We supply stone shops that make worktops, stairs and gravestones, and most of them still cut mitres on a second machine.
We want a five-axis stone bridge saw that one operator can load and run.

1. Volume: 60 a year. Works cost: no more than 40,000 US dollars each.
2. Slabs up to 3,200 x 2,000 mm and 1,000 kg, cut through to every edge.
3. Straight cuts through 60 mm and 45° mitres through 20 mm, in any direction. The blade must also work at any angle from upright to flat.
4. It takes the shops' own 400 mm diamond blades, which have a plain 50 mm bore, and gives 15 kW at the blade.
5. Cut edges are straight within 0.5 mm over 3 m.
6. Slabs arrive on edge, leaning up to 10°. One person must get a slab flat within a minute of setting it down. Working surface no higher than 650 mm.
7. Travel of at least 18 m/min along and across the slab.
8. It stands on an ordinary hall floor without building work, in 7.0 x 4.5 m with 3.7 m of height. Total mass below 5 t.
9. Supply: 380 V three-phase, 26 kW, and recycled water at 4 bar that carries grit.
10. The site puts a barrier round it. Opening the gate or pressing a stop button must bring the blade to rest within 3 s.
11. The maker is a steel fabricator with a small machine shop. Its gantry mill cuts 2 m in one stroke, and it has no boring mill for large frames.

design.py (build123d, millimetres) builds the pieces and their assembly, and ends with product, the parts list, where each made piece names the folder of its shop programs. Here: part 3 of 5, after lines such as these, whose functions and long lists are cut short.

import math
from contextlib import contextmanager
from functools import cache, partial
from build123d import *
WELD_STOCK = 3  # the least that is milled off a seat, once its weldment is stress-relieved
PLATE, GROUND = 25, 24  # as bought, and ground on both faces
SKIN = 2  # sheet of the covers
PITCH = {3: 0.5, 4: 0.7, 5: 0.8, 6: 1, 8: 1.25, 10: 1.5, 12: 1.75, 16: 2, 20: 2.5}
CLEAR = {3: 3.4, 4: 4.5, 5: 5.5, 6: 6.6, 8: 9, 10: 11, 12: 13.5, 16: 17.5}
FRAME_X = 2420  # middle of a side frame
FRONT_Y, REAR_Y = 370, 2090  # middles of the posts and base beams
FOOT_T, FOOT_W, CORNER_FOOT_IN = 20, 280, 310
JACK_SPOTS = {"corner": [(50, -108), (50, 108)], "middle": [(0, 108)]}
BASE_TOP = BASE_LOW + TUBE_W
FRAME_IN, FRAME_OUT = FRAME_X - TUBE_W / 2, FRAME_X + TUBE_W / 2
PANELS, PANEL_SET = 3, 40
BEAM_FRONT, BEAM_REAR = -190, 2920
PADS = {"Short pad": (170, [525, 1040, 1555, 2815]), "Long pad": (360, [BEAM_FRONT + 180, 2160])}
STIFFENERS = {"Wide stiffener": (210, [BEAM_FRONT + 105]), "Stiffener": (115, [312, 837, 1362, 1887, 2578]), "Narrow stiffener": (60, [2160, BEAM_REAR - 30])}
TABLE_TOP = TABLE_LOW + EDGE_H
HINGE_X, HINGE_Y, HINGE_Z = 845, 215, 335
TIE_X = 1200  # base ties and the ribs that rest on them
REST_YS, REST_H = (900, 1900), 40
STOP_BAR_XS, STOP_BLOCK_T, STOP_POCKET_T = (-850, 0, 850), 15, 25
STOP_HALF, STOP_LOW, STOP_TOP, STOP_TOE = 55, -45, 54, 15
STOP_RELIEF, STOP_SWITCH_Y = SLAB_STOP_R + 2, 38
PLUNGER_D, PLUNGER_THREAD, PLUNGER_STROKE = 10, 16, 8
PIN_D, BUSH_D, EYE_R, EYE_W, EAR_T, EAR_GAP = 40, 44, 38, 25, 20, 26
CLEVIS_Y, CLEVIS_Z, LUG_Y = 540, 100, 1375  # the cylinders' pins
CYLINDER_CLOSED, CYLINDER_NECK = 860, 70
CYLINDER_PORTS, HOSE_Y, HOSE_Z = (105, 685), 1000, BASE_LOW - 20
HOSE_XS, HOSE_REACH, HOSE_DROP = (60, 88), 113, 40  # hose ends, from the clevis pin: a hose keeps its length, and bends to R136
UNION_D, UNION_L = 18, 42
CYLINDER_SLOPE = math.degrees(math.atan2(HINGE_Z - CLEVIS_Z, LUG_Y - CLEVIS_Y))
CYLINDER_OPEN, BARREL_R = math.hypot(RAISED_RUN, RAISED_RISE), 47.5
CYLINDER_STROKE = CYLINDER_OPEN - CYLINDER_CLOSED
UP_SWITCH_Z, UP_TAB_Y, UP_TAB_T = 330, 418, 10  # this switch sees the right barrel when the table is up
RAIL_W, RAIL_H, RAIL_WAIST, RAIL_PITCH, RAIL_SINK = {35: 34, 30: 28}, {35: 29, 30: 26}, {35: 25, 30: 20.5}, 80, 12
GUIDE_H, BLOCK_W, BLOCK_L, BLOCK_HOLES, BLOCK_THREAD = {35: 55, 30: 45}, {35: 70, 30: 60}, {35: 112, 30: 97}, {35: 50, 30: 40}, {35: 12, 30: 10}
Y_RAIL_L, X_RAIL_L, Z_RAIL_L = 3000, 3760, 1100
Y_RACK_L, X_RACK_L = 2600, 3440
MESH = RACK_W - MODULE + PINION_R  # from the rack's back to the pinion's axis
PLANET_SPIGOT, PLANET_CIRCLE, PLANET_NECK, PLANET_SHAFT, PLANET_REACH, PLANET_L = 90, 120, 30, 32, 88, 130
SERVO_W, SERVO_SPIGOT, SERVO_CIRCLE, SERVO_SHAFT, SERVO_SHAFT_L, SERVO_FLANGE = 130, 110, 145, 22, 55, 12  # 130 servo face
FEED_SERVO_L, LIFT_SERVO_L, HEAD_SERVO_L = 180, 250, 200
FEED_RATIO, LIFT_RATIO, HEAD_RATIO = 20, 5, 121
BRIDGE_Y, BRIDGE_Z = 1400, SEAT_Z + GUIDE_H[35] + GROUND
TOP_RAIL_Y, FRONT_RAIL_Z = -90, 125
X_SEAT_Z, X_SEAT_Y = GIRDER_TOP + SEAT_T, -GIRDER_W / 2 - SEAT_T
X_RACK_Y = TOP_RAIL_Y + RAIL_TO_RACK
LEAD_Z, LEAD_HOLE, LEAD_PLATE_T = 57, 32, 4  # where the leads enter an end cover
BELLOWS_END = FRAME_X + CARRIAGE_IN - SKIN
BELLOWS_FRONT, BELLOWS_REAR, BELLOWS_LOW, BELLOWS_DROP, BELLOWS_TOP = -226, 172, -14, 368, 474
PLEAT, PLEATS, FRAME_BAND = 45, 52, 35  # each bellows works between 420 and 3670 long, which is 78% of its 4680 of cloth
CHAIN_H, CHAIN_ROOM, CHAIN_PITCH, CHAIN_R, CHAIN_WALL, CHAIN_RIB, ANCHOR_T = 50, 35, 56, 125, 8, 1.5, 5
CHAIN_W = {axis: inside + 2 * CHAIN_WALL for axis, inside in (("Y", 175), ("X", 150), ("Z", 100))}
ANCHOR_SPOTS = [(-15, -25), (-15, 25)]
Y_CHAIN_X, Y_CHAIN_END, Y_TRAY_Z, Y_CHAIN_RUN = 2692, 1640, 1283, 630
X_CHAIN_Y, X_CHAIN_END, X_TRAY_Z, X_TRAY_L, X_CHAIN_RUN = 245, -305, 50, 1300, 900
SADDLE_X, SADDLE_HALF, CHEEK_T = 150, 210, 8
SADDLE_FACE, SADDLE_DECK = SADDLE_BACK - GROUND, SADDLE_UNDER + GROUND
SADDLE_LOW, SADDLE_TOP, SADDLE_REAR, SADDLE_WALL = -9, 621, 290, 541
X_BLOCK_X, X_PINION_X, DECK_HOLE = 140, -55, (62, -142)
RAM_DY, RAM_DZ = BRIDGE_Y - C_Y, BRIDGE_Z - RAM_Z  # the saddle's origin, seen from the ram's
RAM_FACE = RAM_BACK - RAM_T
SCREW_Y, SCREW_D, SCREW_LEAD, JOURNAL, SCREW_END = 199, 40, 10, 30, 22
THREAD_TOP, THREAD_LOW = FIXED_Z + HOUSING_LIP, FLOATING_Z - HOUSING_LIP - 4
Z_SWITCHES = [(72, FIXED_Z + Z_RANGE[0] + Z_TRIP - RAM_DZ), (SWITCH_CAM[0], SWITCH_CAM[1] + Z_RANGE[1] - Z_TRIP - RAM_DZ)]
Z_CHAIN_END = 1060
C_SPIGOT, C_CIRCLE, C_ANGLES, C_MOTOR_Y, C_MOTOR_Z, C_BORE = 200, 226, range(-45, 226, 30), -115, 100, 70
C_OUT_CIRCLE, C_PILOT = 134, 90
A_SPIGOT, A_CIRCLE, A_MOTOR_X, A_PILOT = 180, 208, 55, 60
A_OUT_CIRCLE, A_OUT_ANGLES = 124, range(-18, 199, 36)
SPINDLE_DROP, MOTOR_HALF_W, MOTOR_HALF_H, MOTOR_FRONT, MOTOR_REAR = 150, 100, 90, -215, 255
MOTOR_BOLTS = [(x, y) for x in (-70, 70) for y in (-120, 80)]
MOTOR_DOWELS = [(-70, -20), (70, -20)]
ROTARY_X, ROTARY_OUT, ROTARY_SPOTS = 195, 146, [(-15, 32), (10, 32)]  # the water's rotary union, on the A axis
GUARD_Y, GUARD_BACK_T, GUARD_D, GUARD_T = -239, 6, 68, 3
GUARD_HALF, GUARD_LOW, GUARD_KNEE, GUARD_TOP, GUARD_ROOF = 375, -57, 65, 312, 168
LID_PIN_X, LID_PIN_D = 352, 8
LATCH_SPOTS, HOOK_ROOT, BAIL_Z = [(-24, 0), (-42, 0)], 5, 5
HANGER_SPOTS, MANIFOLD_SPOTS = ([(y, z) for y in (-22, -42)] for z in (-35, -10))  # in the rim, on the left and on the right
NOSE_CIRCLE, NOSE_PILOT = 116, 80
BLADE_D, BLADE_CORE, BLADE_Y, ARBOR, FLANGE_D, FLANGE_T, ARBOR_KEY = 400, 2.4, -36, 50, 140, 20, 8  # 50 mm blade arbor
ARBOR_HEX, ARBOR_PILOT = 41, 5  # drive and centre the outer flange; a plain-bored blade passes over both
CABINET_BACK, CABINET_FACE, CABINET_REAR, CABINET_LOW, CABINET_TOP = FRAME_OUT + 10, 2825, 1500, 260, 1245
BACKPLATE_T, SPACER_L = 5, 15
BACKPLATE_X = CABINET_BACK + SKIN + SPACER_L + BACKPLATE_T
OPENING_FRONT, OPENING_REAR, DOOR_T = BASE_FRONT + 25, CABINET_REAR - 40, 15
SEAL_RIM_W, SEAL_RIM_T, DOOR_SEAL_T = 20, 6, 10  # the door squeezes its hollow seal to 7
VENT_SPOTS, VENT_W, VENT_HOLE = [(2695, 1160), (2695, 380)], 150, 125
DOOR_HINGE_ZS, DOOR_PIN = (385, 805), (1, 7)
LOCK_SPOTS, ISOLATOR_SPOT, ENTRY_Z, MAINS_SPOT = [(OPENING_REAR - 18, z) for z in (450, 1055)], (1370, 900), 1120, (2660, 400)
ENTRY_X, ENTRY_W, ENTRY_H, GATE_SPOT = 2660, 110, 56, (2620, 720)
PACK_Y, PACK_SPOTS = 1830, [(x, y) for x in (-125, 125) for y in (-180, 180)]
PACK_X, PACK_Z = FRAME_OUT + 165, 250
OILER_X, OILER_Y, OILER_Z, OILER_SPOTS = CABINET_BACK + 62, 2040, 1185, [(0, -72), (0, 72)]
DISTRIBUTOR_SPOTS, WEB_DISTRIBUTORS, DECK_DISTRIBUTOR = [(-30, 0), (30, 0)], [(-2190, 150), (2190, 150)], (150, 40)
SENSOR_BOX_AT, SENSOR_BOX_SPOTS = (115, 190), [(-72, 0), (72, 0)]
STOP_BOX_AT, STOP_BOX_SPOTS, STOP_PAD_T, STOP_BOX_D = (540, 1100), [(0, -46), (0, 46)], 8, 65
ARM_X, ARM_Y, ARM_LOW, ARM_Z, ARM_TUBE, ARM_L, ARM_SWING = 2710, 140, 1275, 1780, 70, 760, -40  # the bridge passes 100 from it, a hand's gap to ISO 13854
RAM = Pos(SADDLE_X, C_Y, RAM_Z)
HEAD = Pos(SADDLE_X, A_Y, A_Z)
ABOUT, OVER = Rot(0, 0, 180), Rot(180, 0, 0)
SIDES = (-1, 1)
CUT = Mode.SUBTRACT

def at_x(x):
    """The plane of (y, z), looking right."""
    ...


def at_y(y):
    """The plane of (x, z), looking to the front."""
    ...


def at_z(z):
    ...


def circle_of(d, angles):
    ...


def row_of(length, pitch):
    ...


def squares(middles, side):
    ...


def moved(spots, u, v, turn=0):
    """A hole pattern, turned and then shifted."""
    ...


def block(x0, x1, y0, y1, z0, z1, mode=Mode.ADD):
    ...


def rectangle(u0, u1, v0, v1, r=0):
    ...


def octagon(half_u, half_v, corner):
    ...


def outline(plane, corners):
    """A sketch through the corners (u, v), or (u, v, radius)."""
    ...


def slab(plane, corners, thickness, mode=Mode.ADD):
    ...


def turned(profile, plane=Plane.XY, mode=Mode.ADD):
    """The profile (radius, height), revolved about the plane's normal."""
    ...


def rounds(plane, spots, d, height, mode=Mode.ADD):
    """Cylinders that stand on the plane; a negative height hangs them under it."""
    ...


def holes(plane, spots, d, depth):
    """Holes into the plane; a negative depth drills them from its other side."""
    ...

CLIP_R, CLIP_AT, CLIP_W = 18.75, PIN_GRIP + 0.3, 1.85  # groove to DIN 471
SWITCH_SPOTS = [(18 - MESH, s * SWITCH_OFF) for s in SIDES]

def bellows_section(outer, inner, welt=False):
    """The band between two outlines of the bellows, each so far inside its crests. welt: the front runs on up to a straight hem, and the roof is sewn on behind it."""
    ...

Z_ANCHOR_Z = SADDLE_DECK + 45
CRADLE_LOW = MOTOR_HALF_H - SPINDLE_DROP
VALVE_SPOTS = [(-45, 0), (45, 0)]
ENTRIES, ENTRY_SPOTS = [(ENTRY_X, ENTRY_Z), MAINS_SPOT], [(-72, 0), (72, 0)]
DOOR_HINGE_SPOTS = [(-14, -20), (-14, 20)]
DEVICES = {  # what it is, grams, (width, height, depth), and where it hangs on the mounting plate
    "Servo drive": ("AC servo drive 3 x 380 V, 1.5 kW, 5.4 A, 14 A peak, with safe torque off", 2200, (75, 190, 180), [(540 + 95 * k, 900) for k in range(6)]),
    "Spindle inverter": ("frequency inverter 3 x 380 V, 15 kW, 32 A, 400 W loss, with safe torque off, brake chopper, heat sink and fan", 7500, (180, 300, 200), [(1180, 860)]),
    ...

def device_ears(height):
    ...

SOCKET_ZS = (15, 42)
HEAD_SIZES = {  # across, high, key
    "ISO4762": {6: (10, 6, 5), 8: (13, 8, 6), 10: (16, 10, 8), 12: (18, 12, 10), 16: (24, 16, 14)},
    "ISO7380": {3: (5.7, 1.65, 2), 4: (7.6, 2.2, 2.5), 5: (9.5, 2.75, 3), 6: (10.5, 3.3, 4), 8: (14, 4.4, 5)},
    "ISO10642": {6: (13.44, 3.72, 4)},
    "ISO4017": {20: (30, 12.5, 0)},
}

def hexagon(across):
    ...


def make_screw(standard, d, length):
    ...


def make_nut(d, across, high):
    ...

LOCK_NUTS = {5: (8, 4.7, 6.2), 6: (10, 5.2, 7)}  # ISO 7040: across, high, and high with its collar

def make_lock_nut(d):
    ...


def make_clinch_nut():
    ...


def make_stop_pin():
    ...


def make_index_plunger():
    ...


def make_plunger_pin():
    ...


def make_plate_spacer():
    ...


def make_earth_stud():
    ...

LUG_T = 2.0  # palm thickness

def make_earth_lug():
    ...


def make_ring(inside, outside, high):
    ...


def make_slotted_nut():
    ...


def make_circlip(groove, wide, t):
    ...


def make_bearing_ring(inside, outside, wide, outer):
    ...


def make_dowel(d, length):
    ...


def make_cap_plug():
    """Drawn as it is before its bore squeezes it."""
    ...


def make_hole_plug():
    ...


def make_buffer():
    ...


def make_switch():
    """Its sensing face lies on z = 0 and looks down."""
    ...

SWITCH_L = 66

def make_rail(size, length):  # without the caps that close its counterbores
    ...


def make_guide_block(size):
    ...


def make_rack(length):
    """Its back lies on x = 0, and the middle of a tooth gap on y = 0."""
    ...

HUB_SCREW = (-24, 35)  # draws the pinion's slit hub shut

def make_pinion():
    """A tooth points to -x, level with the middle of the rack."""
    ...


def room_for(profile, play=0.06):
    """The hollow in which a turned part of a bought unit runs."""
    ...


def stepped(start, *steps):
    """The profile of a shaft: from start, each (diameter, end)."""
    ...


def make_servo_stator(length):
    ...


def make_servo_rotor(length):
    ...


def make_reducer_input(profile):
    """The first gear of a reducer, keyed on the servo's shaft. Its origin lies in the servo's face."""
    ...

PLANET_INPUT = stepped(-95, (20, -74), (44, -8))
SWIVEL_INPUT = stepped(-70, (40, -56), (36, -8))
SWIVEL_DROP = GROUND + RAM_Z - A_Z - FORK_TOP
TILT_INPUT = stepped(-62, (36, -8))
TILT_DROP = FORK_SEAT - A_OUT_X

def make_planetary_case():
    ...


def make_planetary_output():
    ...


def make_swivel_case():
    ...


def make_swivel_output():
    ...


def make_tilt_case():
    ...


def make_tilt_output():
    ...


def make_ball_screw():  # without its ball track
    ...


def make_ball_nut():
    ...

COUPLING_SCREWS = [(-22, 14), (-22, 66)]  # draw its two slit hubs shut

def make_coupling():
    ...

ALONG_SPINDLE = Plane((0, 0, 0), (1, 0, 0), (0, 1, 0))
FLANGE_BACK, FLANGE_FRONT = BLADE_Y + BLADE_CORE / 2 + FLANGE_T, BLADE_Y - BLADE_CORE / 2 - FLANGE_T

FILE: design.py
ARBOR_END, ARBOR_STEP = FLANGE_FRONT - 23, FLANGE_FRONT + FLANGE_T - ARBOR_PILOT
SPINDLE_PROFILE = stepped(ARBOR_END, (36, ARBOR_STEP), (ARBOR - 0.03, FLANGE_BACK), (64, 80), (104, 390), (45, 430))


def make_saw_motor():
    front, rear = MOTOR_FRONT - GUARD_Y, MOTOR_REAR - GUARD_Y
    with BuildPart() as motor:
        slab(at_y(rear - 50), octagon(MOTOR_HALF_W, MOTOR_HALF_H, 14), rear - 50 - front)
        for s in SIDES:  # cooling fins
            for z in range(-60, 61, 20):
                block(s * (MOTOR_HALF_W - 12), s * MOTOR_HALF_W, front + 30, 340, z - 5, z + 5, CUT)
        turned([(0, rear - 50), (88, rear - 50), (88, rear, 20), (0, rear)], ALONG_SPINDLE)  # fan cowl
        turned(stepped(-GUARD_BACK_T, (NOSE_PILOT, 0), (150, front)), ALONG_SPINDLE)
        block(-MOTOR_HALF_W - 56, -MOTOR_HALF_W, 355, 440, -40, 50)  # terminal box
        rounds(at_z(50), [MOTOR_GLAND[:2]], 30, MOTOR_GLAND[2] - 50)
        holes(at_z(MOTOR_HALF_H), moved(MOTOR_BOLTS, 0, -GUARD_Y), 12, 20)
        holes(at_z(MOTOR_HALF_H), moved(MOTOR_DOWELS, 0, -GUARD_Y), 10, 18)
        holes(Plane.XZ, circle_of(NOSE_CIRCLE, 4), 8, 18)
        with Locations(ALONG_SPINDLE):
            room_for(SPINDLE_PROFILE)
    return motor.part


MOTOR_GLAND = (-MOTOR_HALF_W - 30, 400, 72)


def make_spindle():
    with BuildPart() as spindle:
        turned(SPINDLE_PROFILE, ALONG_SPINDLE)
        block(0, ARBOR / 2 + 3, FLANGE_BACK - 17, FLANGE_BACK - 3, -ARBOR_KEY / 2, ARBOR_KEY / 2)  # the inner flange's key, behind the blade
        slab(at_y(ARBOR_STEP), hexagon(ARBOR_HEX), ARBOR_STEP - FLANGE_FRONT - 2)
        slab(at_y(ARBOR_END), hexagon(17), -16, CUT)  # a key holds it here while the nut is turned
    return spindle.part


def make_blade():
    r = BLADE_D / 2
    with BuildPart() as blade:
        turned(rectangle(ARBOR / 2, r - 10, -BLADE_CORE / 2, BLADE_CORE / 2))
        turned(rectangle(r - 10, r, -1.6, 1.6))  # diamond segments
        with PolarLocations(r, 28):
            Box(44, 4, 4, mode=CUT)
    return blade.part


def make_knob():
    with BuildPart() as knob:
        turned([(0, -12), (3, -12), (3, 0), (6, 0), (7, 10), (16, 12), (16, 21, 3), (0, 21)])
        holes(at_z(22), circle_of(37, 7), 10, 12)
    return knob.part


def make_latch():
    wire = HOOK_ROOT + 1.25
    with BuildPart() as latch:
        slab(at_y(7), [(-54, 11), (-48, 0), (-10, 0), (-10, 13, 5), (-54, 13)], 14)  # base and lever, shut
        holes(at_z(13), LATCH_SPOTS, 8, 12)
        holes(at_z(1), LATCH_SPOTS, CLEAR[3], 1)
        rounds(at_y(10), [(-16, BAIL_Z)], 3, 20)
        with BuildLine():
            bail = FilletPolyline(*[(x, y, BAIL_Z) for x, y in ((-16, -9), (wire, -9), (wire, 9), (-16, 9))], radius=2.5)
        with BuildSketch(at_x(-16)):
            with Locations((-9, BAIL_Z)):
                Circle(1.25)
        sweep(path=bail)
    return latch.part


NOZZLE_SPOTS, MANIFOLD_LOW, WATER_INLET = [(GUARD_HALF + 12, -16), (GUARD_HALF + 48, -54)], -46, (GUARD_HALF + 18, -64, 38)


def make_manifold():
    """Takes the water hose through a ball valve, and feeds the two nozzles."""
    x, y, z = WATER_INLET
    with BuildPart() as manifold:
        block(GUARD_HALF, GUARD_HALF + 4, -50, -12, MANIFOLD_LOW, 0)
        slab(at_z(MANIFOLD_LOW), moved([(0, -78), (60, -78), (60, -42), (24, -42), (24, -4), (0, -4)], GUARD_HALF, 0), 22)
        turned(stepped(MANIFOLD_LOW + 22, (22, -16), (30, 14), (19, z)), Plane((x, y, 0)))
        block(x - 3, x + 3, y - 25, y, -14, 12)
        holes(at_x(GUARD_HALF), MANIFOLD_SPOTS, CLEAR[5], -4)
        holes(at_z(MANIFOLD_LOW), NOZZLE_SPOTS, 13.2, -16)  # G1/4
        holes(at_z(z), [(x, y)], 15, z - MANIFOLD_LOW - 10)
        slab(at_z(MANIFOLD_LOW + 10), moved([(5, -73), (55, -73), (55, -47), (19, -47), (19, -9), (5, -9)], GUARD_HALF, 0), 9, CUT)
    return manifold.part


ROTARY_OUTLET = Rot(ROTARY_OUT - 90, 0, 0)
ROTARY_STEM = stepped(-65, (19, -35), (30, -26), (24, -20), (30, -12))


def make_water_union():
    floor = CRADLE_LOW + GROUND
    with BuildPart() as union:
        rounds(at_x(-25), [(0, 0)], 44, 45)
        block(-25, 20, -10, 10, floor, 0)
        block(-25, 20, -10, 42, floor, floor + 5)
        holes(at_z(floor + 5), ROTARY_SPOTS, CLEAR[6], 5)
        rounds(Plane(ROTARY_OUTLET), [(0, 0)], 19, 50)
        holes(Plane(ROTARY_OUTLET), [(0, 0)], 15, -50)
        holes(at_x(10), [(0, 0)], 17, 30)
        with Locations(Plane.YZ):
            room_for(ROTARY_STEM)
    return union.part


def make_water_union_stem():
    with BuildPart() as stem:
        turned(ROTARY_STEM, Plane.YZ)
        holes(Plane.YZ, [(0, 0)], 15, 65)
    return stem.part


NOZZLE_R, NOZZLE_CURL = 62, 130
NOZZLE_TIP = Pos(-NOZZLE_R, 0, -6) * Rot(0, NOZZLE_CURL - 3, 0) * Pos(NOZZLE_R, 0, 0)


def make_nozzle():
    """A jointed hose that hangs from the origin and curls toward -x."""
    with BuildPart() as nozzle:
        rounds(at_z(-6), [(0, 0)], 13.2, 15)
        slab(Plane.XY, hexagon(17), -6)
        for radius, mode in ((6, Mode.ADD), (3, CUT)):
            with BuildSketch(at_z(-6)):
                Circle(radius)
            revolve(axis=Axis((-NOZZLE_R, 0, -6), (0, 1, 0)), revolution_arc=NOZZLE_CURL, mode=mode)
        for a in range(10, NOZZLE_CURL - 10, 13):
            turned([(4, -4.5), (6.5, -4.5), (8.5, 0), (6.5, 4.5), (4, 4.5)], Plane(Pos(-NOZZLE_R, 0, -6) * Rot(0, a, 0) * Pos(NOZZLE_R, 0, 0)))
        holes(at_z(9), [(0, 0)], 6, 15)
    return nozzle.part


# Bellows and drag chains


def make_bellows(length):
    with BuildPart() as bellows:
        folds = [(length * k / (2 * PLEATS), (PLEAT - 1.2) * (k % 2)) for k in range(2 * PLEATS + 1)]
        loft([outline(at_x(x), bellows_section(inset, inset + 1.2, welt=True)) for x, inset in folds], ruled=True, clean=False)
        for x, _ in folds[8:-1:8]:  # PVC stiffeners, which slide on the top rail
            slab(at_x(x - 0.5), bellows_section(0.9, PLEAT + 1), 1)
            block(x - 0.5, x + 0.5, TOP_RAIL_Y - 15, TOP_RAIL_Y + 15, X_SEAT_Z + RAIL_H[35] + 0.2, BELLOWS_TOP - PLEAT)
    return bellows.part


def chain_line(corners):
    with BuildLine() as line:
        FilletPolyline(*corners, radius=CHAIN_R - 1)
    return line.wire()


def chain_loop(run):
    return [(0, 0), (run + CHAIN_R, 0), (run + CHAIN_R, 2 * CHAIN_R), (0, 2 * CHAIN_R)]


CHAIN_OFF = ANCHOR_T + CHAIN_H / 2
Z_CHAIN_LINE = [(SADDLE_REAR - CHEEK_T - CHAIN_OFF + RAM_DY, z) for z in (Z_ANCHOR_Z + RAM_DZ, 1245)] + [(RAM_FACE - CHAIN_OFF, z) for z in (1435, Z_CHAIN_END)]


def make_chain(corners, width):
    """Links with their crossbars, on two side bands; it lies in XY, with its width along z."""
    line = chain_line(corners)
    count, long, half = round(line.length / CHAIN_PITCH), 19, width / 2
    shares = [(long + k * (line.length - 2 * long) / (count - 1)) / line.length for k in range(count)]
    links = [Plane(line @ s, line % s, (0, 0, 1)).location for s in shares]
    knuckles = [Plane(line @ ((a + b) / 2), line % ((a + b) / 2), (0, 0, 1)).location for a, b in zip(shares, shares[1:])]
    with BuildPart() as chain:
        with Locations(*links):
            Box(2 * long, CHAIN_H, width)
            Box(2 * long, CHAIN_H - 2 * CHAIN_RIB, width - 2 * CHAIN_RIB, mode=CUT)
            Box(CHAIN_RIB, CHAIN_H, width)
            Box(2 * long, CHAIN_ROOM + 2 * CHAIN_RIB, width - 2 * (CHAIN_WALL - CHAIN_RIB))
            Box(2 * long, CHAIN_ROOM, width - 2 * CHAIN_WALL, mode=CUT)
        with Locations(*[k * Pos(0, 0, s * (half - CHAIN_RIB / 2)) for k in knuckles for s in SIDES]):
            Box(32, CHAIN_H - 10, CHAIN_RIB)
            Cylinder(6, CHAIN_RIB, mode=CUT)
        with Locations(links[0], links[-1]):  # eyes for the anchors' studs
            Cylinder(6, width, mode=CUT)
    return chain.part


def make_chain_anchor(width):
    across, high, _ = HEAD_SIZES["ISO10642"][6]
    half = width / 2 + 0.1
    with BuildPart() as anchor:
        block(-27, 36, -half - 3, half + 3, 0, ANCHOR_T)
        for s in SIDES:
            block(2, 36, s * half, s * (half + 3), 0, CHAIN_OFF + 14)
            rounds(at_y(s * half), [(19, CHAIN_OFF)], 11.8, s * 4)
        for spot in ANCHOR_SPOTS:
            turned([(0, 0), (3.3, 0), (3.3, ANCHOR_T - high + 0.3), (across / 2, ANCHOR_T), (0, ANCHOR_T)], Plane((*spot, 0)), CUT)
    return anchor.part


# Hydraulics, water and oil

PISTON = stepped(CYLINDER_NECK + 25, (79.9, CYLINDER_NECK + 75), (45, CYLINDER_CLOSED - CYLINDER_NECK))


def cylinder_eye(x, way):
    rounds(at_y(EYE_W / 2), [(x, 0)], 2 * EYE_R - 4, EYE_W)
    block(x, x + way * CYLINDER_NECK, -EYE_W / 2, EYE_W / 2, -22, 22)
    holes(at_y(-EYE_W / 2), [(x, 0)], BUSH_D, EYE_W)


def make_cylinder_barrel():
    gland, stop = CYLINDER_CLOSED - CYLINDER_NECK - 25, PISTON[2][1] + CYLINDER_STROKE  # the piston meets its stop tube as the table comes up
    with BuildPart() as barrel:
        turned([(0, CYLINDER_NECK), (BARREL_R, CYLINDER_NECK, 4), (BARREL_R, gland, 4), (22.55, gland), (22.55, stop), (40, stop), (40, PISTON[0][1]), (0, PISTON[0][1])], Plane.YZ)
        cylinder_eye(0, 1)
        for x in CYLINDER_PORTS:
            block(x - 18, x + 18, -20, 20, -72, -43)
            holes(at_z(-30), [(x, 0)], 10, 20)
        rounds(at_x(CYLINDER_PORTS[0]), [(0, -60)], 12, CYLINDER_PORTS[1] - CYLINDER_PORTS[0])  # pipe to the rod's side
        block(HOSE_REACH, HOSE_REACH + 45, -HOSE_XS[1] - 14, -33, -HOSE_DROP - 22, 14 - HOSE_DROP)  # load-holding valve, with two G3/8 ports
        block(HOSE_REACH, HOSE_REACH + 45, -33, -10, -HOSE_DROP - 22, -43)
        holes(at_x(HOSE_REACH), [(-x, -HOSE_DROP) for x in HOSE_XS], 8, -20)
    return barrel.part


def make_cylinder_rod():
    with BuildPart() as rod:
        turned(PISTON, Plane.YZ)
        cylinder_eye(CYLINDER_CLOSED, -1)
    return rod.part


def make_power_pack():
    with BuildPart() as pack:
        block(-140, 140, -200, 200, 0, 5)
        holes(at_z(5), PACK_SPOTS, CLEAR[8], 5)
        slab(at_z(5), rectangle(-105, 105, -190, 190, 15), 230)  # tank
        turned(stepped(235, (200, 250), (175, 470), (185, 540)), Plane((0, -80, 0)))  # motor
        block(80, 125, -125, -35, 320, 410)  # its terminal box
        block(-60, 60, 90, 170, 235, 305)  # valve block
        rounds(at_x(-95), [(130, 325)], 44, 190)  # solenoids
        rounds(at_z(235), [(70, 50)], 45, 35)  # filler
    return pack.part


def make_water_valve():
    with BuildPart() as valve:
        block(-55, 55, -20, 20, 0, 3)
        holes(at_z(3), VALVE_SPOTS, CLEAR[6], 3)
        block(-28, 28, -22, 22, 3, 80)
        rounds(at_y(45), [(0, 55)], 32, 90)  # G3/4 in and out
        holes(at_y(-45), [(0, 55)], 19, 90)
        holes(at_y(-45), [(0, 55)], 26.4, 14)  # takes the strainer
        block(-18, 18, -18, 18, 80, 125)  # coil
        block(28, 58, -15, 15, 40, 70)  # flow switch
    return valve.part


def make_strainer():  # without its screen
    """Hangs from the water valve. The water enters at its side and leaves at its top; the grit falls to the flushing cock."""
    with BuildPart() as strainer:
        turned([(9.5, 12), (13.2, 12), (13.2, 0), (30, 0), (30, -130), (9, -145), (9, -180), (6, -180), (6, -143), (26, -128), (26, -20), (9.5, -20)])
        rounds(at_y(60), [(0, -45)], 32, 35)
        holes(at_y(60), [(0, -45)], 19, -40)
        block(8, 45, -5, 5, -168, -162)  # the cock's lever
    return strainer.part


def make_oiler():
    with BuildPart() as oiler:
        block(-45, 45, -82, 82, 0, 3)
        holes(at_z(3), OILER_SPOTS, CLEAR[6], 3)
        slab(at_z(3), rectangle(-45, 45, -60, 60, 10), 115)
        slab(at_z(118), rectangle(-47, 47, -62, 62, 4), 55)
        rounds(at_z(173), [(0, 35)], 30, 12)
    return oiler.part


def make_oil_distributor():
    """The main line enters and leaves at its ends; the metered lines leave its side."""
    with BuildPart() as bar:
        block(-40, 40, -12, 12, 0, 20)
        holes(at_z(20), DISTRIBUTOR_SPOTS, CLEAR[6], 20)
        rounds(at_y(-12), [(x, 10) for x in (-15, 0, 15)], 10, 12)
    return bar.part


# Electrics


def make_device(width, height, depth):
    """A unit in the cabinet, on its back, with a terminal row at each end."""
    w, h = width / 2, height / 2
    with BuildPart() as device:
        block(-w, w, -h, h, 0, depth)
        block(-12, 12, -h - 15, h + 15, 0, 2)
        holes(at_z(2), device_ears(height), CLEAR[5], 2)
        for s in SIDES:
            block(-w, w, s * (h - 16), s * h, depth - 14, depth, CUT)
            holes(at_z(depth - 14), [(x, s * (h - 6)) for x in row_of(width, 14)], 6, 4)
        block(8 - w, w - 8, -0.2 * h, 0.25 * h, depth - 1, depth, CUT)
    return device.part


def make_sensor_box():
    with BuildPart() as box:
        block(-82, 82, -20, 20, 0, 3)
        holes(at_z(3), SENSOR_BOX_SPOTS, CLEAR[6], 3)
        slab(Plane.XY, rectangle(-60, 60, -40, 40, 6), 60)
    return box.part


def make_stop_box():
    with BuildPart() as box:
        block(-15, 15, -55, 55, 0, 3)
        holes(at_z(3), STOP_BOX_SPOTS, CLEAR[6], 3)
        slab(Plane.XY, rectangle(-35, 35, -35, 35, 6), STOP_BOX_D)
        holes(at_z(STOP_BOX_D), [(0, 0)], 22, 32)
    return box.part


def make_inverter():
    width, height, depth = DEVICES["Spindle inverter"][2]
    with BuildPart() as inverter:
        add(make_device(width, height, depth))
        with Locations(*[(x, 0, 45) for x in row_of(width, 10)]):  # its fan blows up between the fins
            Box(7, height, 80, mode=CUT)
    return inverter.part


def make_isolator():
    size = DEVICES["Isolator"][2]
    with BuildPart() as isolator:
        add(make_device(*size))
        block(-3, 3, -3, 3, 0, CABINET_FACE + DOOR_T - 20 - BACKPLATE_X)  # its shaft reaches 10 into the handle in the door
    return isolator.part


def make_panel_fitting(head, depth=30):
    """A lamp, button or lock with an M22 body; head is the profile of what stands before the panel."""
    with BuildPart() as fitting:
        turned([(0, -depth), (11, -depth), (11, 0), *head])
    return fitting.part


def make_isolator_handle():
    with BuildPart() as handle:
        add(make_panel_fitting([(32, 0), (30, 10), (0, 10)]))
        block(-7, 7, -30, 30, 10, 32)
        block(-12, 12, -3.3, 3.3, -30, -17, CUT)
    return handle.part


LOCK_GRIP, CAM_T = DOOR_T + SKIN, 5
LOCK_INSERT = stepped(-LOCK_GRIP, (13, -4), (17, 0))


def make_door_lock():
    with BuildPart() as lock:
        add(make_panel_fitting([(14, 0), (13, 5), (7.5, 5), (7.5, 0), (0, 0)], LOCK_GRIP - 0.5))
        room_for(LOCK_INSERT)
    return lock.part


def make_lock_insert():
    with BuildPart() as insert:
        turned(LOCK_INSERT)
        block(-4, 4, -4, 4, 0.5 - LOCK_GRIP - CAM_T, 5)  # a square for the cam, and one for the key
        holes(at_z(-LOCK_GRIP - CAM_T), [(0, 0)], 5, -11)
    return insert.part


def make_lock_cam():
    with BuildPart() as cam:
        slab(Plane.XY, rectangle(-10, 32, -15, 9, 4), -CAM_T)
        block(-4.05, 4.05, -4.05, 4.05, -CAM_T, 0, CUT)
        slab(at_x(10), [(2, 0), (-15, 0), (-15, -3.5)], 25, CUT)  # the ramp draws the door onto its seal over a third of the turn
    return cam.part


def make_vent(depth):
    half, inner = VENT_W / 2, VENT_HOLE / 2 - 0.5
    with BuildPart() as vent:
        slab(Plane.XY, rectangle(-half, half, -half, half, 4), 6)
        block(-inner, inner, -inner, inner, -depth, 0)
        holes(Plane.XY, [(0, 0)], 2 * inner - 6, depth)
        with GridLocations(1, 13, 1, 9):
            Box(112, 6, 12, mode=CUT)
        holes(at_z(6), squares([(0, 0)], VENT_W - 12), CLEAR[4], 6)
    return vent.part


def make_cable_entry():
    with BuildPart() as frame:
        slab(Plane.XY, rectangle(-82, 82, -40, 40, 6), 6)
        block(-ENTRY_W / 2, ENTRY_W / 2, -ENTRY_H / 2, ENTRY_H / 2, 0, 6, CUT)
        holes(at_z(6), ENTRY_SPOTS, CLEAR[4], 6)
    return frame.part


def make_grommet(openings):
    with BuildPart() as grommet:
        block(-ENTRY_W / 2 - 0.5, ENTRY_W / 2 + 0.5, -ENTRY_H / 2 - 0.5, ENTRY_H / 2 + 0.5, 0, 6)
        for x, y, d in openings:
            holes(at_z(6), [(x, y)], d, 6)
    return grommet.part


def make_round_grommet(openings):
    with BuildPart() as grommet:
        turned(stepped(-2, (LEAD_HOLE + 3, 0), (LEAD_HOLE, LEAD_PLATE_T), (LEAD_HOLE + 8, LEAD_PLATE_T + 3)))
        for x, y, d in openings:
            holes(at_z(LEAD_PLATE_T + 3), [(x, y)], d, LEAD_PLATE_T + 5)
    return grommet.part


def make_door_seal():
    """Drawn as it is before the door squeezes it."""
    with BuildPart() as seal:
        for inset, skin, mode in ((2.5, 0, Mode.ADD), (4, 1.5, CUT), (SEAL_RIM_W - 4, 0, Mode.ADD), (SEAL_RIM_W - 2.5, 0, CUT)):
            out = SEAL_RIM_W - inset
            slab(at_x(-skin), rectangle(OPENING_FRONT - out, OPENING_REAR + out, CABINET_LOW + inset, CABINET_TOP - inset), 2 * skin - DOOR_SEAL_T, mode)
    return seal.part


def make_door_hinge():
    with BuildPart() as hinge:
        block(-22, -6, -30, 30, 0, 3)
        for s in SIDES:
            block(-6, -1, s * 15.05, s * 30, 0, DOOR_PIN[1])
            rounds(at_y(s * 30), [DOOR_PIN], 12, s * 14.95)
        rounds(at_y(30), [DOOR_PIN], 6, 60)
        holes(at_z(3), DOOR_HINGE_SPOTS, CLEAR[4], 3)
    return hinge.part


def make_door_leaf():
    with BuildPart() as leaf:
        block(0, 11, -30, 30, 0, 3)
        for s in SIDES:  # room for the other leaf's knuckles
            holes(at_y(s * 15), [DOOR_PIN], 12.2, s * 15)
        rounds(at_y(15), [DOOR_PIN], 12, 30)
        holes(at_y(-15), [DOOR_PIN], 6.1, 30)
    return leaf.part


ARM_TIP = circle_of(2 * ARM_L, [ARM_SWING])[0]
PENDANT_SPOTS, PENDANT_Z, STOP_SPOT = [(-72, 0), (72, 0)], -40, (185, -400)


def make_pendant_arm():
    half = ARM_TUBE / 2
    with BuildPart() as arm:
        slab(Plane.XY, rectangle(-half - 8, half + 8, -half - 8, half + 8, 12), 75)  # socket on the post
        for spot in ((0, 0), ARM_TIP):  # swivel elbows
            turned([(0, 75), (44, 75), (44, 205, 25), (0, 205)], Plane((*spot, 0)))
        slab(Plane(Rot(0, 0, ARM_SWING) * Plane.YZ.location), rectangle(-25, 25, 135, 200, 8), ARM_L)
        rounds(at_z(PENDANT_Z), [ARM_TIP], 56, 75 - PENDANT_Z)
        slab(at_z(PENDANT_Z), moved(octagon(84, 36, 12), *ARM_TIP), 6)
        slab(Plane.XY, rectangle(-half - 0.1, half + 0.1, -half - 0.1, half + 0.1, 5), 60, CUT)
        holes(at_z(185), [(0, 0), ARM_TIP], 46, 250)
        slab(Plane(Rot(0, 0, ARM_SWING) * Plane.YZ.location), rectangle(-20, 20, 140, 190), ARM_L, CUT)
        holes(at_z(PENDANT_Z), moved(PENDANT_SPOTS, *ARM_TIP), CLEAR[6], -6)
        holes(at_x(half + 8), [(0, z) for z in SOCKET_ZS], CLEAR[6], 8)
        holes(at_z(200), [BEACON_SPOT], 22, 12)
    return arm.part


BEACON_SPOT = circle_of(170, [ARM_SWING])[0]

def make_pendant():
    with BuildPart() as pendant:
        slab(at_y(55), rectangle(-240, 240, -460, 0, 20), 110)
        block(-200, 105, -55, -52, -280, -50, CUT)  # screen
        rounds(at_y(-55), [(x, -400) for x in range(-190, 101, 58)] + [(175, z) for z in range(-250, -60, 58)], 28, 8)
        holes(at_y(-55), [STOP_SPOT], 22, 32)
        holes(Plane.XY, PENDANT_SPOTS, 6, 12)
    return pendant.part


# The pieces: what each is made of, or what it is bought as

S235, S355, DC01, C45 = "mild steel S235", "structural steel S355", "steel DC01", "steel C45"
GREY, YELLOW, BLACK = "#b2b5b8 paint", "#e2bf16 paint", "black paint"
SHAPES, PIECES = {}, {}


def made(material, finish, *names):
    for name in names:
        folder = name.lower().replace(" ", "_").replace("-", "_")
        SHAPES[name], PIECES[name] = globals()["make_" + folder], {"folder": folder, "material": material, "finish": finish}


def bought(name, shape, what, material, finish, grams, **more):
    SHAPES[name], PIECES[name] = shape, {"bought": what, "material": material, "finish": finish, "grams": grams, **more}


def standard(name, shape, what, stainless=False):
    metal = {"material": "stainless steel A2", "finish": "stainless steel"} if stainless else {"finish": "zinc steel"}
    SHAPES[name], PIECES[name] = shape, {"bought": what, **metal}


def threads(plane, spots, d, depth, pitch=None, male=False):
    ends = [[list(plane.from_local_coords((u, v, -z))) for z in (0, depth)] for u, v in spots]
    return [{"male": male, "d": d, "pitch": pitch or PITCH[d], "from": a, "to": b} for a, b in ends]


def axial_thread(d, pitch, low, high, male=False, plane=Plane.XY):
    return threads(plane.offset(high), [(0, 0)], d, high - low, pitch, male)


made(S235, GREY, "Corner foot", "Middle foot", "Leg", "Post", "Base beam", "Sill", "Gusset", "Gusset strip", "Side panel", "Top tube", "Knee plate", "Knee strip")
made(S235, GREY, *PADS, "Beam flange", "Beam web", *STIFFENERS, "Beam seat", "Short beam seat", "Beam end plate", "Y chain tray", "Hose strap", "Hose bracket")
made(S355, GREY, "Hinge pad", "Hinge plate", "Hinge lug", "Table ear", "Clevis plate", "Slab stop", "Stop bar block", "Stop pocket")
made(S235, GREY, "Rest block", "Sensor tab", "Table long edge", "Table short edge", "Table rib", "Plain bearer", "Tapped bearer", "Up switch tab", "Pin keeper")
made("pine", "#a98b6b oiled pine", "Timber")
made(C45, "chrome", "Pivot pin")
made(C45, "zinc steel", "Trunnion", "Bearing cap")
made(S355, GREY, "End carriage", "Stop dog", "Motor plate", "Bridge foot", "Girder flange", "Front web", "Rear web", "Girder rib", "Top seat", "Right top seat", "Front seat", "Right front seat", "Buffer post")
made(S235, GREY, "Pinion guard", "Lead plate", "Y chain arm", "X chain tray")
made(DC01, YELLOW, "Beam cap", "Ledge", "Left hood", "Right hood", "Left hood front", "Right hood front", "Hood back", "Hood wall")
made(DC01, BLACK, "Bellows frame")
made(S355, YELLOW, "Saddle plate", "Saddle deck", "Saddle cheek", "Saddle wall")
made(S235, YELLOW, "Cheek strap", "X chain arm", "Ledge hanger")
made(S355, GREY, "Nut housing", "Ram plate", "Ram shelf", "Ram rib", "Ram seat", "Housing pad", "Switch cam", "Motor horn", "Stand-off", "Bearing housing", "Bearing retainer")
made(DC01, YELLOW, "Slide cover front", "Slide cover side", "Fork front", "Bearing box band", "Bearing box end", "Servo box band", "Servo box end")
made(S355, YELLOW, "Fork top", "Left fork cheek", "Right fork cheek", "Splash skirt", "Stop post", "Cradle plate", "Left cradle cheek", "Right cradle cheek")
made(S235, YELLOW, "Box cleat", "Guard back", "Guard rim", "Knob lug", "Latch keeper", "Guard lid", "Hub rim", "Hub face", "Lid rib", "Flap hanger")
made("rubber", "black rubber", "Splash flap")
made("stainless steel 304", "stainless steel", "Blade flange", "Outer flange", "Short shim", "Long shim", "Foot shim")
made(S235, GREY, "Cabinet rail", "Cabinet bracket", "Pack shelf", "Oiler shelf", "Stop box pad", "Pendant bracket", "Pendant post", "Seal upright", "Seal rail", "Door rail", "Door stile")
made(DC01, GREY, "Cabinet shell", "Cabinet end", "Cabinet door")
made("galvanised steel DX51D", "zinc steel", "Mounting plate")
for name, spots, depth in (("Corner foot", JACK_SPOTS["corner"], FOOT_T), ("Middle foot", JACK_SPOTS["middle"], FOOT_T), ("Rest block", [(0, 0)], REST_H)):
    PIECES[name]["threads"] = threads(at_z(depth), spots, 20, depth)
for name, plane, spots, depth in (
    ("Sensor tab", Plane.XY, [(0, 0)], 5),
    ("Up switch tab", Plane.XZ, [(0, 0)], UP_TAB_T),
    ("Stop pocket", at_x(-STOP_RELIEF), [(STOP_SWITCH_Y, STOP_POCKET_T / 2)], STOP_HALF - STOP_RELIEF),
    ("End carriage", Plane.XY, moved(SWITCH_SPOTS, MESH, 0), GROUND),
    ("Saddle plate", at_y(SADDLE_FACE), Z_SWITCHES, GROUND + WELD_STOCK),
    ("Saddle deck", at_z(SADDLE_DECK), moved(SWITCH_SPOTS, X_PINION_X, X_RACK_Y + MESH, 90), GROUND + WELD_STOCK),
):
    PIECES[name]["threads"] = threads(plane, spots, 12, depth, 1)
PIECES["Stop pocket"]["threads"] += threads(at_x(-STOP_RELIEF), [(0, STOP_POCKET_T / 2)], PLUNGER_THREAD, STOP_HALF - STOP_RELIEF, 1.5)

standard("Nut M20", partial(make_nut, 20, 30, 18), "ISO4032 M20")
standard("Switch nut", partial(make_nut, 12, 18, 6), "ISO4035 M12x1")
for size in LOCK_NUTS:
    standard(f"Lock nut M{size}", partial(make_lock_nut, size), f"ISO7040 M{size}", True)
standard("Nut M8", partial(make_nut, 8, 13, 6.8), "ISO4032 M8")
bought("Flap washer", partial(make_ring, 5.3, 15, 1), "large washer ISO7093 M5, 15 x 1, A2", "stainless steel", "stainless steel", 1.2)
bought("Timber washer", partial(make_ring, 8.4, 24, 2), "large washer ISO7093 M8, 24 x 2, A2", "stainless steel", "stainless steel", 6)
standard("Clinch nut", make_clinch_nut, "CLINCH M4")
bought("Stop pin", make_stop_pin, "pull-out dowel pin 16 x 35 like ISO 8733, oversize s6, stainless", "stainless steel", "stainless steel", 50)
what = "spring-loaded index plunger with pull ring, M16 x 1.5, pin 10, stroke 8, stainless"
bought("Index plunger", make_index_plunger, what, "stainless steel", "stainless steel", 48, threads=axial_thread(PLUNGER_THREAD, 1.5, STOP_RELIEF - STOP_HALF, 0, True))
bought("Plunger pin", make_plunger_pin, what, "stainless steel", "stainless steel", 35)
bought("Lid pin", partial(make_dowel, LID_PIN_D, 25), "plain weld stud 8 x 25, stainless", "stainless steel", "stainless steel", 10)
bought("Bulkhead union", partial(make_ring, 10, UNION_D, UNION_L), "weld-in bulkhead union 12L, DIN 2353", "mild steel", GREY, 60)
bought("Earth stud", make_earth_stud, "earth weld stud M6 with flange", "mild steel", "copper", 5, threads=axial_thread(6, 1, 2, 14, True))
bought("Earth lug", make_earth_lug, "bare ring terminal 10 mm2, M6", "copper, tinned", "tin", 3.6)
standard("Dowel", partial(make_dowel, 10, 40), "ISO2338 10x40")
standard("Housing dowel", partial(make_dowel, 8, 30), "ISO2338 8x30")
bought("Hole plug", make_hole_plug, "hole plug 19", "LDPE", "grey plastic", 2)
bought("Hinge bush", partial(make_ring, PIN_D + 0.05, BUSH_D + 0.06, EYE_W), "wrapped composite bush 40 x 44 x 25, PTFE on bronze", "bronze", "bronze", 50)
bought("Pin circlip", partial(make_circlip, 2 * CLIP_R, 5, 1.75), "shaft circlip DIN 471 40 x 1.75, groove 37.5 x 1.85", "spring steel", "blackened steel", 6, flexible=True)
bought("Screw circlip", partial(make_circlip, 28.6, 4, 1.5), "shaft circlip DIN 471 30 x 1.5, groove 28.6 x 1.6", "spring steel", "blackened steel", 3, flexible=True)
bought("Buffer", make_buffer, "rubber buffer 30 x 30 with M8 stud", "rubber NR", "black rubber", 40, threads=axial_thread(8, 1.25, -9, 0, True))
bought("Limit switch", make_switch, "inductive proximity switch M12 x 1, flush, 6 mm range, 24 V, IP67", "brass", "nickel", 35, threads=axial_thread(12, 1, 0, SWITCH_L - 8, True))

for axis, size, length in (("Y", 35, Y_RAIL_L), ("X", 35, X_RAIL_L), ("Z", 30, Z_RAIL_L)):
    bought(f"{axis} rail", partial(make_rail, size, length), f"profile rail {size}, {length} long", "bearing steel", "ground steel", round({35: 6.3, 30: 4.47}[size] * length))
    bought(f"{axis} block", partial(make_guide_block, size), f"profile rail carriage {size}, standard, {({35: 49.5, 30: 38.7})[size]} kN", "bearing steel", "ground steel", {35: 1450, 30: 880}[size],
           threads=threads(at_z(GUIDE_H[size]), squares([(0, 0)], BLOCK_HOLES[size]), 8, BLOCK_THREAD[size]))
for axis, length in (("Y", Y_RACK_L), ("X", X_RACK_L)):
    what = f"helical rack and pinion set, module 2, 30 teeth, clamping hub, {length} long, hardened and ground"
    bought(f"{axis} rack", partial(make_rack, length), what, "hardened steel", "ground steel", round(4.1 * length))
    bought(f"{axis} pinion", make_pinion, what, "hardened steel", "blackened steel", 1080, threads=threads(at_y(1), [HUB_SCREW], 8, 18))

SERVOS = {
    "Feed": (FEED_SERVO_L, "AC servo motor 130, 1.5 kW, 2000 rpm, 7.2 N m, 380 V, 17-bit absolute encoder", 8200),
    "Lift": (LIFT_SERVO_L, "AC servo motor 130, 1.5 kW, 2000 rpm, 7.2 N m, 380 V, 17-bit absolute encoder, spring brake 24 V", 10200),
    "Head": (HEAD_SERVO_L, "AC servo motor 130, 1 kW, 2000 rpm, 4.8 N m, 380 V, 17-bit absolute encoder, spring brake 24 V", 8400),
}
for kind, (length, what, grams) in SERVOS.items():
    bought(f"{kind} servo", partial(make_servo_stator, length), what, "aluminium", BLACK, grams - 2400)
    bought(f"{kind} rotor", partial(make_servo_rotor, length), what, "steel", "bright steel", 2400)


def reducer(kind, what, case, output, first, grams, case_threads, output_threads=()):
    bought(f"{kind} reducer", case, what, "cast iron", "dark grey paint", grams[0], threads=case_threads)
    bought(f"{kind} reducer output", output, what, "steel", "bright steel", grams[1], threads=list(output_threads))
    bought(f"{kind} reducer input", partial(make_reducer_input, first), what, "steel", "bright steel", 350)


SERVO_BOLTS = circle_of(SERVO_CIRCLE, 4)
PLANET_THREADS = threads(at_z(PLANET_L), SERVO_BOLTS, 8, 16) + threads(Plane.XY, circle_of(PLANET_CIRCLE, 4), 8, -16)
reducer("Feed", f"planetary reducer 100, {FEED_RATIO} to 1, 250 N m", make_planetary_case, make_planetary_output, PLANET_INPUT, (4900, 2500), PLANET_THREADS)
reducer("Lift", f"planetary reducer 100, {LIFT_RATIO} to 1, 175 N m", make_planetary_case, make_planetary_output, PLANET_INPUT, (4700, 2500), PLANET_THREADS)
reducer("Swivel", f"hollow cycloidal reducer 100C with moment bearings, {HEAD_RATIO} to 1, 980 N m", make_swivel_case, make_swivel_output, SWIVEL_INPUT, (15000, 11000),
        threads(at_z(C_MOTOR_Z), moved(SERVO_BOLTS, 0, C_MOTOR_Y), 8, 16), threads(at_z(-SWIVEL_DROP), circle_of(C_OUT_CIRCLE, 8), 12, -20))
reducer("Tilt", f"cycloidal reducer 80E with moment bearings, {HEAD_RATIO} to 1, 784 N m", make_tilt_case, make_tilt_output, TILT_INPUT, (8500, 6500),
        threads(at_z(A_MOTOR_X), SERVO_BOLTS, 8, 16), threads(at_z(-TILT_DROP), circle_of(A_OUT_CIRCLE, A_OUT_ANGLES), 12, -20))
bought("Swivel seal", partial(make_ring, 170, 190, 12), "shaft seal 170 x 190 x 12", "rubber NBR", "black rubber", 110)
bought("Tilt seal", partial(make_ring, 150, 170, 12), "shaft seal 150 x 170 x 12", "rubber NBR", "black rubber", 95)

what = f"ball screw and nut 40 x 10, thread {THREAD_TOP - THREAD_LOW} long, 52.9 kN"
bought("Ball screw", make_ball_screw, what, "bearing steel", "bright steel", 6300, threads=axial_thread(JOURNAL, 1.5, THREAD_TOP + 45, THREAD_TOP + 72, True))
bought("Ball nut", make_ball_nut, what, "bearing steel", "grey steel", 1470)
bought("Bearing spacer", partial(make_ring, JOURNAL + 0.1, 39, 16), "ground spacer sleeve 30 x 39 x 16", "steel", "bright steel", 60)
bought("Lock nut", make_slotted_nut, "slotted lock nut KMK6 with locking screw, M30 x 1.5", "steel", "blackened steel", 55, threads=axial_thread(JOURNAL, 1.5, 0, 9))
bought("Coupling", make_coupling, "backlash-free jaw coupling 65, bores 22 and 32, keyed clamping hubs, 160 N m", "aluminium", "aluminium", 550, threads=threads(at_y(-1), COUPLING_SCREWS, 8, -18))
BEARINGS = {
    "Thrust bearing": ("angular contact ball bearing 7206-2RS", "bearing steel", (30, 62, 16), 200),
    "Tail bearing": ("sealed ball bearing 6206-2RS", "bearing steel", (30, 62, 16), 200),
    "Tilt bearing": ("sealed stainless ball bearing 6208-2RS", "stainless steel", (40, 80, 18), 370),
}
for name, (what, material, size, grams) in BEARINGS.items():
    for ring in ("inner", "outer"):
        bought(f"{name} {ring} ring", partial(make_bearing_ring, *size, ring == "outer"), what, material, "ground steel", grams / 2)
bought("Cap plug", make_cap_plug, "sealing plug 25 x 8", "rubber NBR", "black rubber", 5)

what = "low-profile saw motor 15 kW, 3000 rpm, 48 N m, 380 V, IP55, 50 mm arbor"
bought("Saw motor", make_saw_motor, what, "aluminium", "dark grey paint", 46000,
       threads=threads(at_z(MOTOR_HALF_H), moved(MOTOR_BOLTS, 0, -GUARD_Y), 12, 20) + threads(Plane.XZ, circle_of(NOSE_CIRCLE, 4), 8, 18))
bought("Spindle", make_spindle, what, "steel", "bright steel", 22000, threads=axial_thread(36, 2, ARBOR_END, FLANGE_FRONT + 2, True, ALONG_SPINDLE))
# The nut is left-handed, so that the cut tightens it; its thread is listed like the others
bought("Arbor nut", partial(make_nut, 36, 55, 18), "arbor nut M36 x 2, left-hand", "stainless steel", "stainless steel", 220, threads=axial_thread(36, 2, 0, 18))
bought("Blade", make_blade, "segmented diamond blade 400 x 3.2 x 50, 80 m/s", "hardened steel", "bright steel", 2400)
bought("Knob", make_knob, "star knob 32, M6x12 stud, DIN 6336", "PA6", "black plastic", 15, threads=axial_thread(6, 1, -12, 0, True))
bought("Latch", make_latch, "toggle latch 60 x 20, wire bail, stainless, 500 N", "stainless steel", "stainless steel", 15)
bought("Water manifold", make_manifold, "nozzle manifold 2 x G1/4 with ball valve and barb for 19 mm hose", "brass", "nickel", 620, threads=threads(at_z(MANIFOLD_LOW), NOZZLE_SPOTS, 13.2, -10, 1.337))
bought("Nozzle", make_nozzle, "jointed coolant hose G1/4 with nozzle", "acetal (POM)", "black plastic", 25, threads=axial_thread(13.2, 1.337, 0, 9, True))
what = "rotary union for water, 90 degrees, with foot and barbs for 19 mm hose"
bought("Water union", make_water_union, what, "brass", "nickel", 600)
bought("Water union stem", make_water_union_stem, what, "stainless steel", "stainless steel", 110)

BELLOWS_SPANS = {name: sorted((s * (BELLOWS_END - SKIN), SADDLE_X + s * (SADDLE_HALF + CHEEK_T + SKIN))) for name, s in (("Left bellows", -1), ("Right bellows", 1))}
for name, (start, end) in BELLOWS_SPANS.items():
    bought(name, partial(make_bellows, end - start), f"pleated way cover ({name.lower()}), PU-coated fabric on PVC stiffeners", "fabric", "#14181f fabric", 4500, flexible=True)
for axis, corners in (("Y", chain_loop(Y_CHAIN_RUN)), ("X", chain_loop(X_CHAIN_RUN)), ("Z", Z_CHAIN_LINE)):
    length = sum(math.dist(a, b) for a, b in zip(corners, corners[1:]))
    what = f"cable drag chain {CHAIN_W[axis]} x {CHAIN_H}, inside {CHAIN_W[axis] - 2 * CHAIN_WALL} x {CHAIN_ROOM}, R{CHAIN_R}, {round(length / CHAIN_PITCH)} links, with end brackets"
    bought(f"{axis} chain", partial(make_chain, corners, CHAIN_W[axis]), what, "PA6", "black plastic", round((0.9 + CHAIN_W[axis] / 250) * length, -1), flexible=True)
    bought(f"{axis} chain anchor", partial(make_chain_anchor, CHAIN_W[axis]), what, "PA6", "black plastic", 40)

what = f"hydraulic cylinder 80/45, stop tube for a stroke of {CYLINDER_STROKE:.1f}, cushioned, eyes bored 44, double load-holding valve, 180 bar"
bought("Cylinder barrel", make_cylinder_barrel, what, "steel", GREY, 17000)
bought("Cylinder rod", make_cylinder_rod, what, "steel, hard chromed", "chrome", 11500)
bought("Power pack", make_power_pack, "hydraulic power pack 2.2 kW, 380 V, 100 bar, 8 l/min, 4/3 solenoid valve 24 V", "steel", "dark grey paint", 52000)
bought("Water valve", make_water_valve, "water solenoid valve G3/4 with flow switch, 24 V 10 W", "brass", "brass", 900, threads=threads(at_y(-45), [(0, 55)], 26.4, 14, 1.814))
bought("Strainer", make_strainer, "angle strainer G3/4 for water, 0.1 mm screen, with flushing cock", "brass", "nickel", 1100, threads=axial_thread(26.4, 1.814, 0, 12, True))
bought("Oiler", make_oiler, "timed central oiler 1 l, 24 V 20 W", "ABS", "grey plastic", 1800)
bought("Oil distributor", make_oil_distributor, "metering oil distributor", "aluminium", "aluminium", 120)
bought("Sensor box", make_sensor_box, "sensor terminal box, IP67", "ABS", "grey plastic", 250)
bought("Stop box", make_stop_box, "enclosure for one 22 mm button, IP66", "PC", "yellow plastic", 130, threads=threads(at_z(STOP_BOX_D), [(0, 0)], 22, 14, 1.5))

for name, (what, grams, size, _) in DEVICES.items():
    drawn = {"Isolator": make_isolator, "Spindle inverter": make_inverter}.get(name, partial(make_device, *size))
    bought(name, drawn, what, "aluminium" if drawn is make_inverter else "PC-ABS V0", "dark grey plastic", grams)
M22 = axial_thread(22, 1.5, -14, 0, True)
LENS = [(14.5, 0), (14.5, 12, 5), (0, 12)]
bought("Power lamp", partial(make_panel_fitting, LENS), "signal lamp 22 mm, LED, 24 V, white", "PC", "white plastic", 17, threads=M22)
bought("Fault lamp", partial(make_panel_fitting, LENS), "signal lamp 22 mm, LED, 24 V, red", "PC", "red plastic", 17, threads=M22)
bought("Stop button", partial(make_panel_fitting, [(15, 0), (15, 20), (20, 22), (20, 39, 8), (0, 39)]), "latching mushroom stop button for the operator panel, two break contacts, 24 V", "PA6", "red plastic", 60, threads=M22)
bought("Beacon", partial(make_panel_fitting, [(18, 0), (18, 8), (10, 12), (10, 140), (32, 150), (32, 250, 10), (0, 250)], 10), "LED beacon on a stem, 24 V 3 W", "PC", "white plastic", 260,
       threads=axial_thread(22, 1.5, -10, 0, True))
bought("Gate socket", partial(make_panel_fitting, [(14, 0), (14, 4), (11, 4), (11, 18), (0, 18)]), "keyed 8-pole panel socket for the barrier's gate lock, IP67", "brass", "nickel", 40, threads=M22)
bought("Isolator handle", make_isolator_handle, "door-locking handle for the main switch", "PA6", "red plastic", 90, threads=M22)
what = "quarter-turn enclosure lock 22 with square insert, IP65"
bought("Door lock", make_door_lock, what, "zinc", "chrome", 35, threads=M22)
bought("Lock insert", make_lock_insert, what, "zinc", "chrome", 18, threads=axial_thread(5, 0.8, 0.5 - LOCK_GRIP - CAM_T, 11 - LOCK_GRIP - CAM_T))
bought("Door seal", make_door_seal, "self-adhesive hollow foam sealing profile 15 x 10, wall 1.5, 50 N a metre at 7 high", "EPDM foam", "black rubber", 90)
bought("Lock cam", make_lock_cam, "cam 32 for an enclosure lock", "steel", "zinc steel", 15)
bought("Panel nut", partial(make_nut, 22, 27, 5), "panel nut M22 x 1.5", "brass", "nickel", 9, threads=axial_thread(22, 1.5, 0, 5))
bought("Filter fan", partial(make_vent, 60), "filter fan 150, 24 V 20 W, 105 m3/h, IP55", "ABS", "light grey plastic", 450)
bought("Outlet filter", partial(make_vent, 20), "outlet filter 150, IP55", "ABS", "grey plastic", 150)
bought("Cable entry", make_cable_entry, "split cable entry frame with strain relief, IP55", "PA6", "black plastic", 110)
CHAIN_OPENINGS = {  # one for each cable: across, down, diameter
    "Y left": (-42, 11, 12), "sensors": (-42, -11, 10), "X": (-25, 11, 12), "Z": (-25, -11, 12), "C": (21, 11, 12), "A": (21, -11, 12),
    "spindle": (0, -13, 16), "Y right": (42, -11, 12), "Y front": (38, 11, 4), "Y rear": (46, 11, 4),
    "panel": (0, 6, 8), "stop": (9, 6, 5), "beacon": (-9, 6, 4), "valve": (-5, 18, 5), "oiler": (5, 18, 5),
}
MAINS_OPENINGS = {
    "mains": (10, 0, 25), "pump": (42, 0, 10), "up": (-30, -14, 5), "down": (-22, -14, 5), "left": (-38, 14, 4), "right": (-30, 14, 4), "earth": (-18, 14, 6),
    "far stop": (-46, 14, 5), "table up": (-22, 0, 4), "left slab stop": (-46, 0, 4), "middle slab stop": (-38, 0, 4), "right slab stop": (-30, 0, 4),
}
LEAD_OPENINGS = [(0, 0, 12), (-4, -11, 4), (4, -11, 4)]
for name, openings in (("Chain grommet", CHAIN_OPENINGS), ("Mains grommet", MAINS_OPENINGS)):
    bought(name, partial(make_grommet, openings.values()), f"split grommet with cord grip, for {len(openings)} cables", "rubber EPDM", "black rubber", 35)
for name, count in (("Left grommet", 1), ("Right grommet", 3)):
    bought(name, partial(make_round_grommet, LEAD_OPENINGS[:count]), f"split grommet 32 with cord grip, {count}-way", "rubber EPDM", "black rubber", 9)
what = "enclosure hinge 60, one leaf to weld"
bought("Door hinge", make_door_hinge, what, "mild steel", "blackened steel", 60)
bought("Door leaf", make_door_leaf, what, "mild steel", "blackened steel", 25)
bought("Plate spacer", make_plate_spacer, "weld stud M8 x 16 on a spacer collar 16 x 15", "mild steel", "copper", 30, threads=axial_thread(8, 1.25, SPACER_L, SPACER_L + 16, True))
bought("Pendant arm", make_pendant_arm, "pendant support arm 760, with socket and two swivel elbows", "aluminium", GREY, 6500,
       threads=threads(at_z(200), [BEACON_SPOT], 22, 10, 1.5))
bought("Pendant", make_pendant, "operator panel with 15-inch touch screen and keys, 24 V 40 W", "aluminium", GREY, 12000,
       threads=threads(Plane.XY, PENDANT_SPOTS, 6, 12) + threads(at_y(-55), [STOP_SPOT], 22, 14, 1.5))


# Where each copy sits, in the order of assembly

UP, DOWN, LEFT, RIGHT, FRONT, REAR = (0, 0, 1), (0, 0, -1), (-1, 0, 0), (1, 0, 0), (0, -1, 0), (0, 1, 0)
PLACES, TAILS, BODIES, JOINED, ORDER = {}, {}, {"base": []}, [], [[]]


def pointing(place, way):
    """A direction of the place, as the machine sees it."""
    return tuple(round(v, 6) + 0.0 for v in (place * Pos(*way)).position - place.position)


def fit(name, body, places, way=None, travel=300, own=UP, singly=False, along=False, path=None, **joins):
    """Puts copies of a piece in. They come from way, or else from their own direction or by their own path; along adds them to the step before.
    weld, press, clamp, snap or glue name the pieces that they are joined to, where they touch."""
    steps = {}
    for place in places if isinstance(places, list) else [places]:
        PLACES.setdefault(name, []).append(place)
        copy, comes = f"{name}-{len(PLACES[name])}", way or pointing(place, own)
        BODIES.setdefault(body, []).append(copy)
        JOINED.extend((copy, other, kind) for kind, others in joins.items() for other in others.split(", "))
        route = {"path": [pointing(place, move) for move in path]} if path else {"from": comes, "travel": travel}
        steps.setdefault(copy if singly or path else comes, {"put": [], **route})["put"].append(copy)
    for step in steps.values():
        if along:
            ORDER[-1][-1]["put"] += step["put"]
        else:
            ORDER[-1].append(step)


@contextmanager
def aside(name, *path):
    """A group that is built aside and then brought in; path leads from its place outward."""
    ORDER.append([])
    yield
    steps = ORDER.pop()
    first = Vector(*path[0])
    way = {"path": path} if len(path) > 1 else {"from": list(first.normalized()), "travel": first.length}
    ORDER[-1] += [{"group": name, "steps": steps}, {"put": ["@" + name], **way}]


def on(datums, plane, spots, flip=False):
    """Places on the spots of a plane, for each datum; flip turns them to its other side."""
    return [d * plane.location * Pos(*s) * (OVER if flip else Pos()) for d in (datums if isinstance(datums, list) else [datums]) for s in spots]


def screws(d, length, body, places, kind="Screw", travel=None, stainless=False, path=None):
    norm = {"Screw": "ISO4762", "Button screw": "ISO7380", "Sunk screw": "ISO10642", "Jack screw": "ISO4017"}[kind]
    standard(f"{kind} M{d}x{length}", partial(make_screw, norm, d, length), f"{norm} M{d}x{length}", stainless)
    fit(f"{kind} M{d}x{length}", body, places, travel=travel or length + 15, path=path)


def buttons(d, length, body, places):
    screws(d, length, body, places, "Button screw", stainless=True)


def lock_nuts(d, body, screw_places, grip):
    fit(f"Lock nut M{d}", body, [p * Pos(0, 0, -grip) * OVER for p in screw_places], travel=20)


def switches(name, body, places, nut):
    """Each is screwed in to its gap, and locked by a nut."""
    fit("Limit switch", body, places, own=pointing(nut, UP), travel=80)
    fit("Switch nut", body, [p * nut for p in places], travel=50)
    TAILS[name] = [p * Pos(0, 0, SWITCH_L) for p in places]


def earth_point(body, place, welded_to):
    fit("Earth stud", body, place, travel=20, weld=welded_to)
    fit("Earth lug", body, place * Pos(0, 0, 2), travel=20)
    fit("Lock nut M6", body, place * Pos(0, 0, 2 + LUG_T) * Rot(0, 0, 30), travel=20)


def both(y=0, z=0, out=0):
    """On the left and the right side frame, each with its x pointing outward."""
    return [Pos(-FRAME_X - out, y, z) * ABOUT, Pos(FRAME_X + out, y, z)]


ORIGIN = [(0, 0)]
POST_YS = (FRONT_Y, REAR_Y)
BEAM_ENDS = [Pos(s * FRAME_X, y, 0) * turn for s in SIDES for y, turn in ((BEAM_FRONT, Pos()), (BEAM_REAR, ABOUT))]
EAR_XS = [s * HINGE_X + e * (EAR_GAP + EAR_T) / 2 for s in SIDES for e in SIDES]
RESTS = [Pos(s * TIE_X, y, BASE_TOP) for s in SIDES for y in REST_YS]
PACK = Pos(PACK_X, PACK_Y, PACK_Z)
CYLINDERS = [Pos(s * HINGE_X, CLEVIS_Y, CLEVIS_Z) * Rot(CYLINDER_SLOPE, 0, 0) * Rot(0, 0, 90) for s in SIDES]
CARRIAGES = both(BRIDGE_Y, BRIDGE_Z)
SCREW = RAM * Pos(0, SCREW_Y, 0)
ARM = Pos(ARM_X, ARM_Y, ARM_Z)
PENDANT = ARM * Pos(*ARM_TIP, PENDANT_Z)
SIDE_NAMES = ("left", "right")
STOP_BLOCKS = [Plane((x, -STOP_POCKET_T, TABLE_TOP - STOP_TOP), LEFT, REAR).location for x in STOP_BAR_XS]
SLAB_STOPS = dict(zip(("left slab stop", "middle slab stop", "right slab stop"), STOP_BLOCKS))
PLUNGERS = {f"{name} plunger": place * Pos(-STOP_HALF, 0, STOP_POCKET_T / 2) * Rot(0, -90, 0) for name, place in SLAB_STOPS.items()}
OILER = Pos(OILER_X, OILER_Y, OILER_Z)
STOP_PAD = Plane((-FRAME_IN - PANEL_SET - 3, *STOP_BOX_AT), FRONT, LEFT).location
ROTARY = HEAD * Pos(ROTARY_X, 0, 0)
LOCKS = dict(zip(("lower lock", "upper lock"), on(Pos(), at_x(CABINET_FACE + DOOR_T), LOCK_SPOTS)))
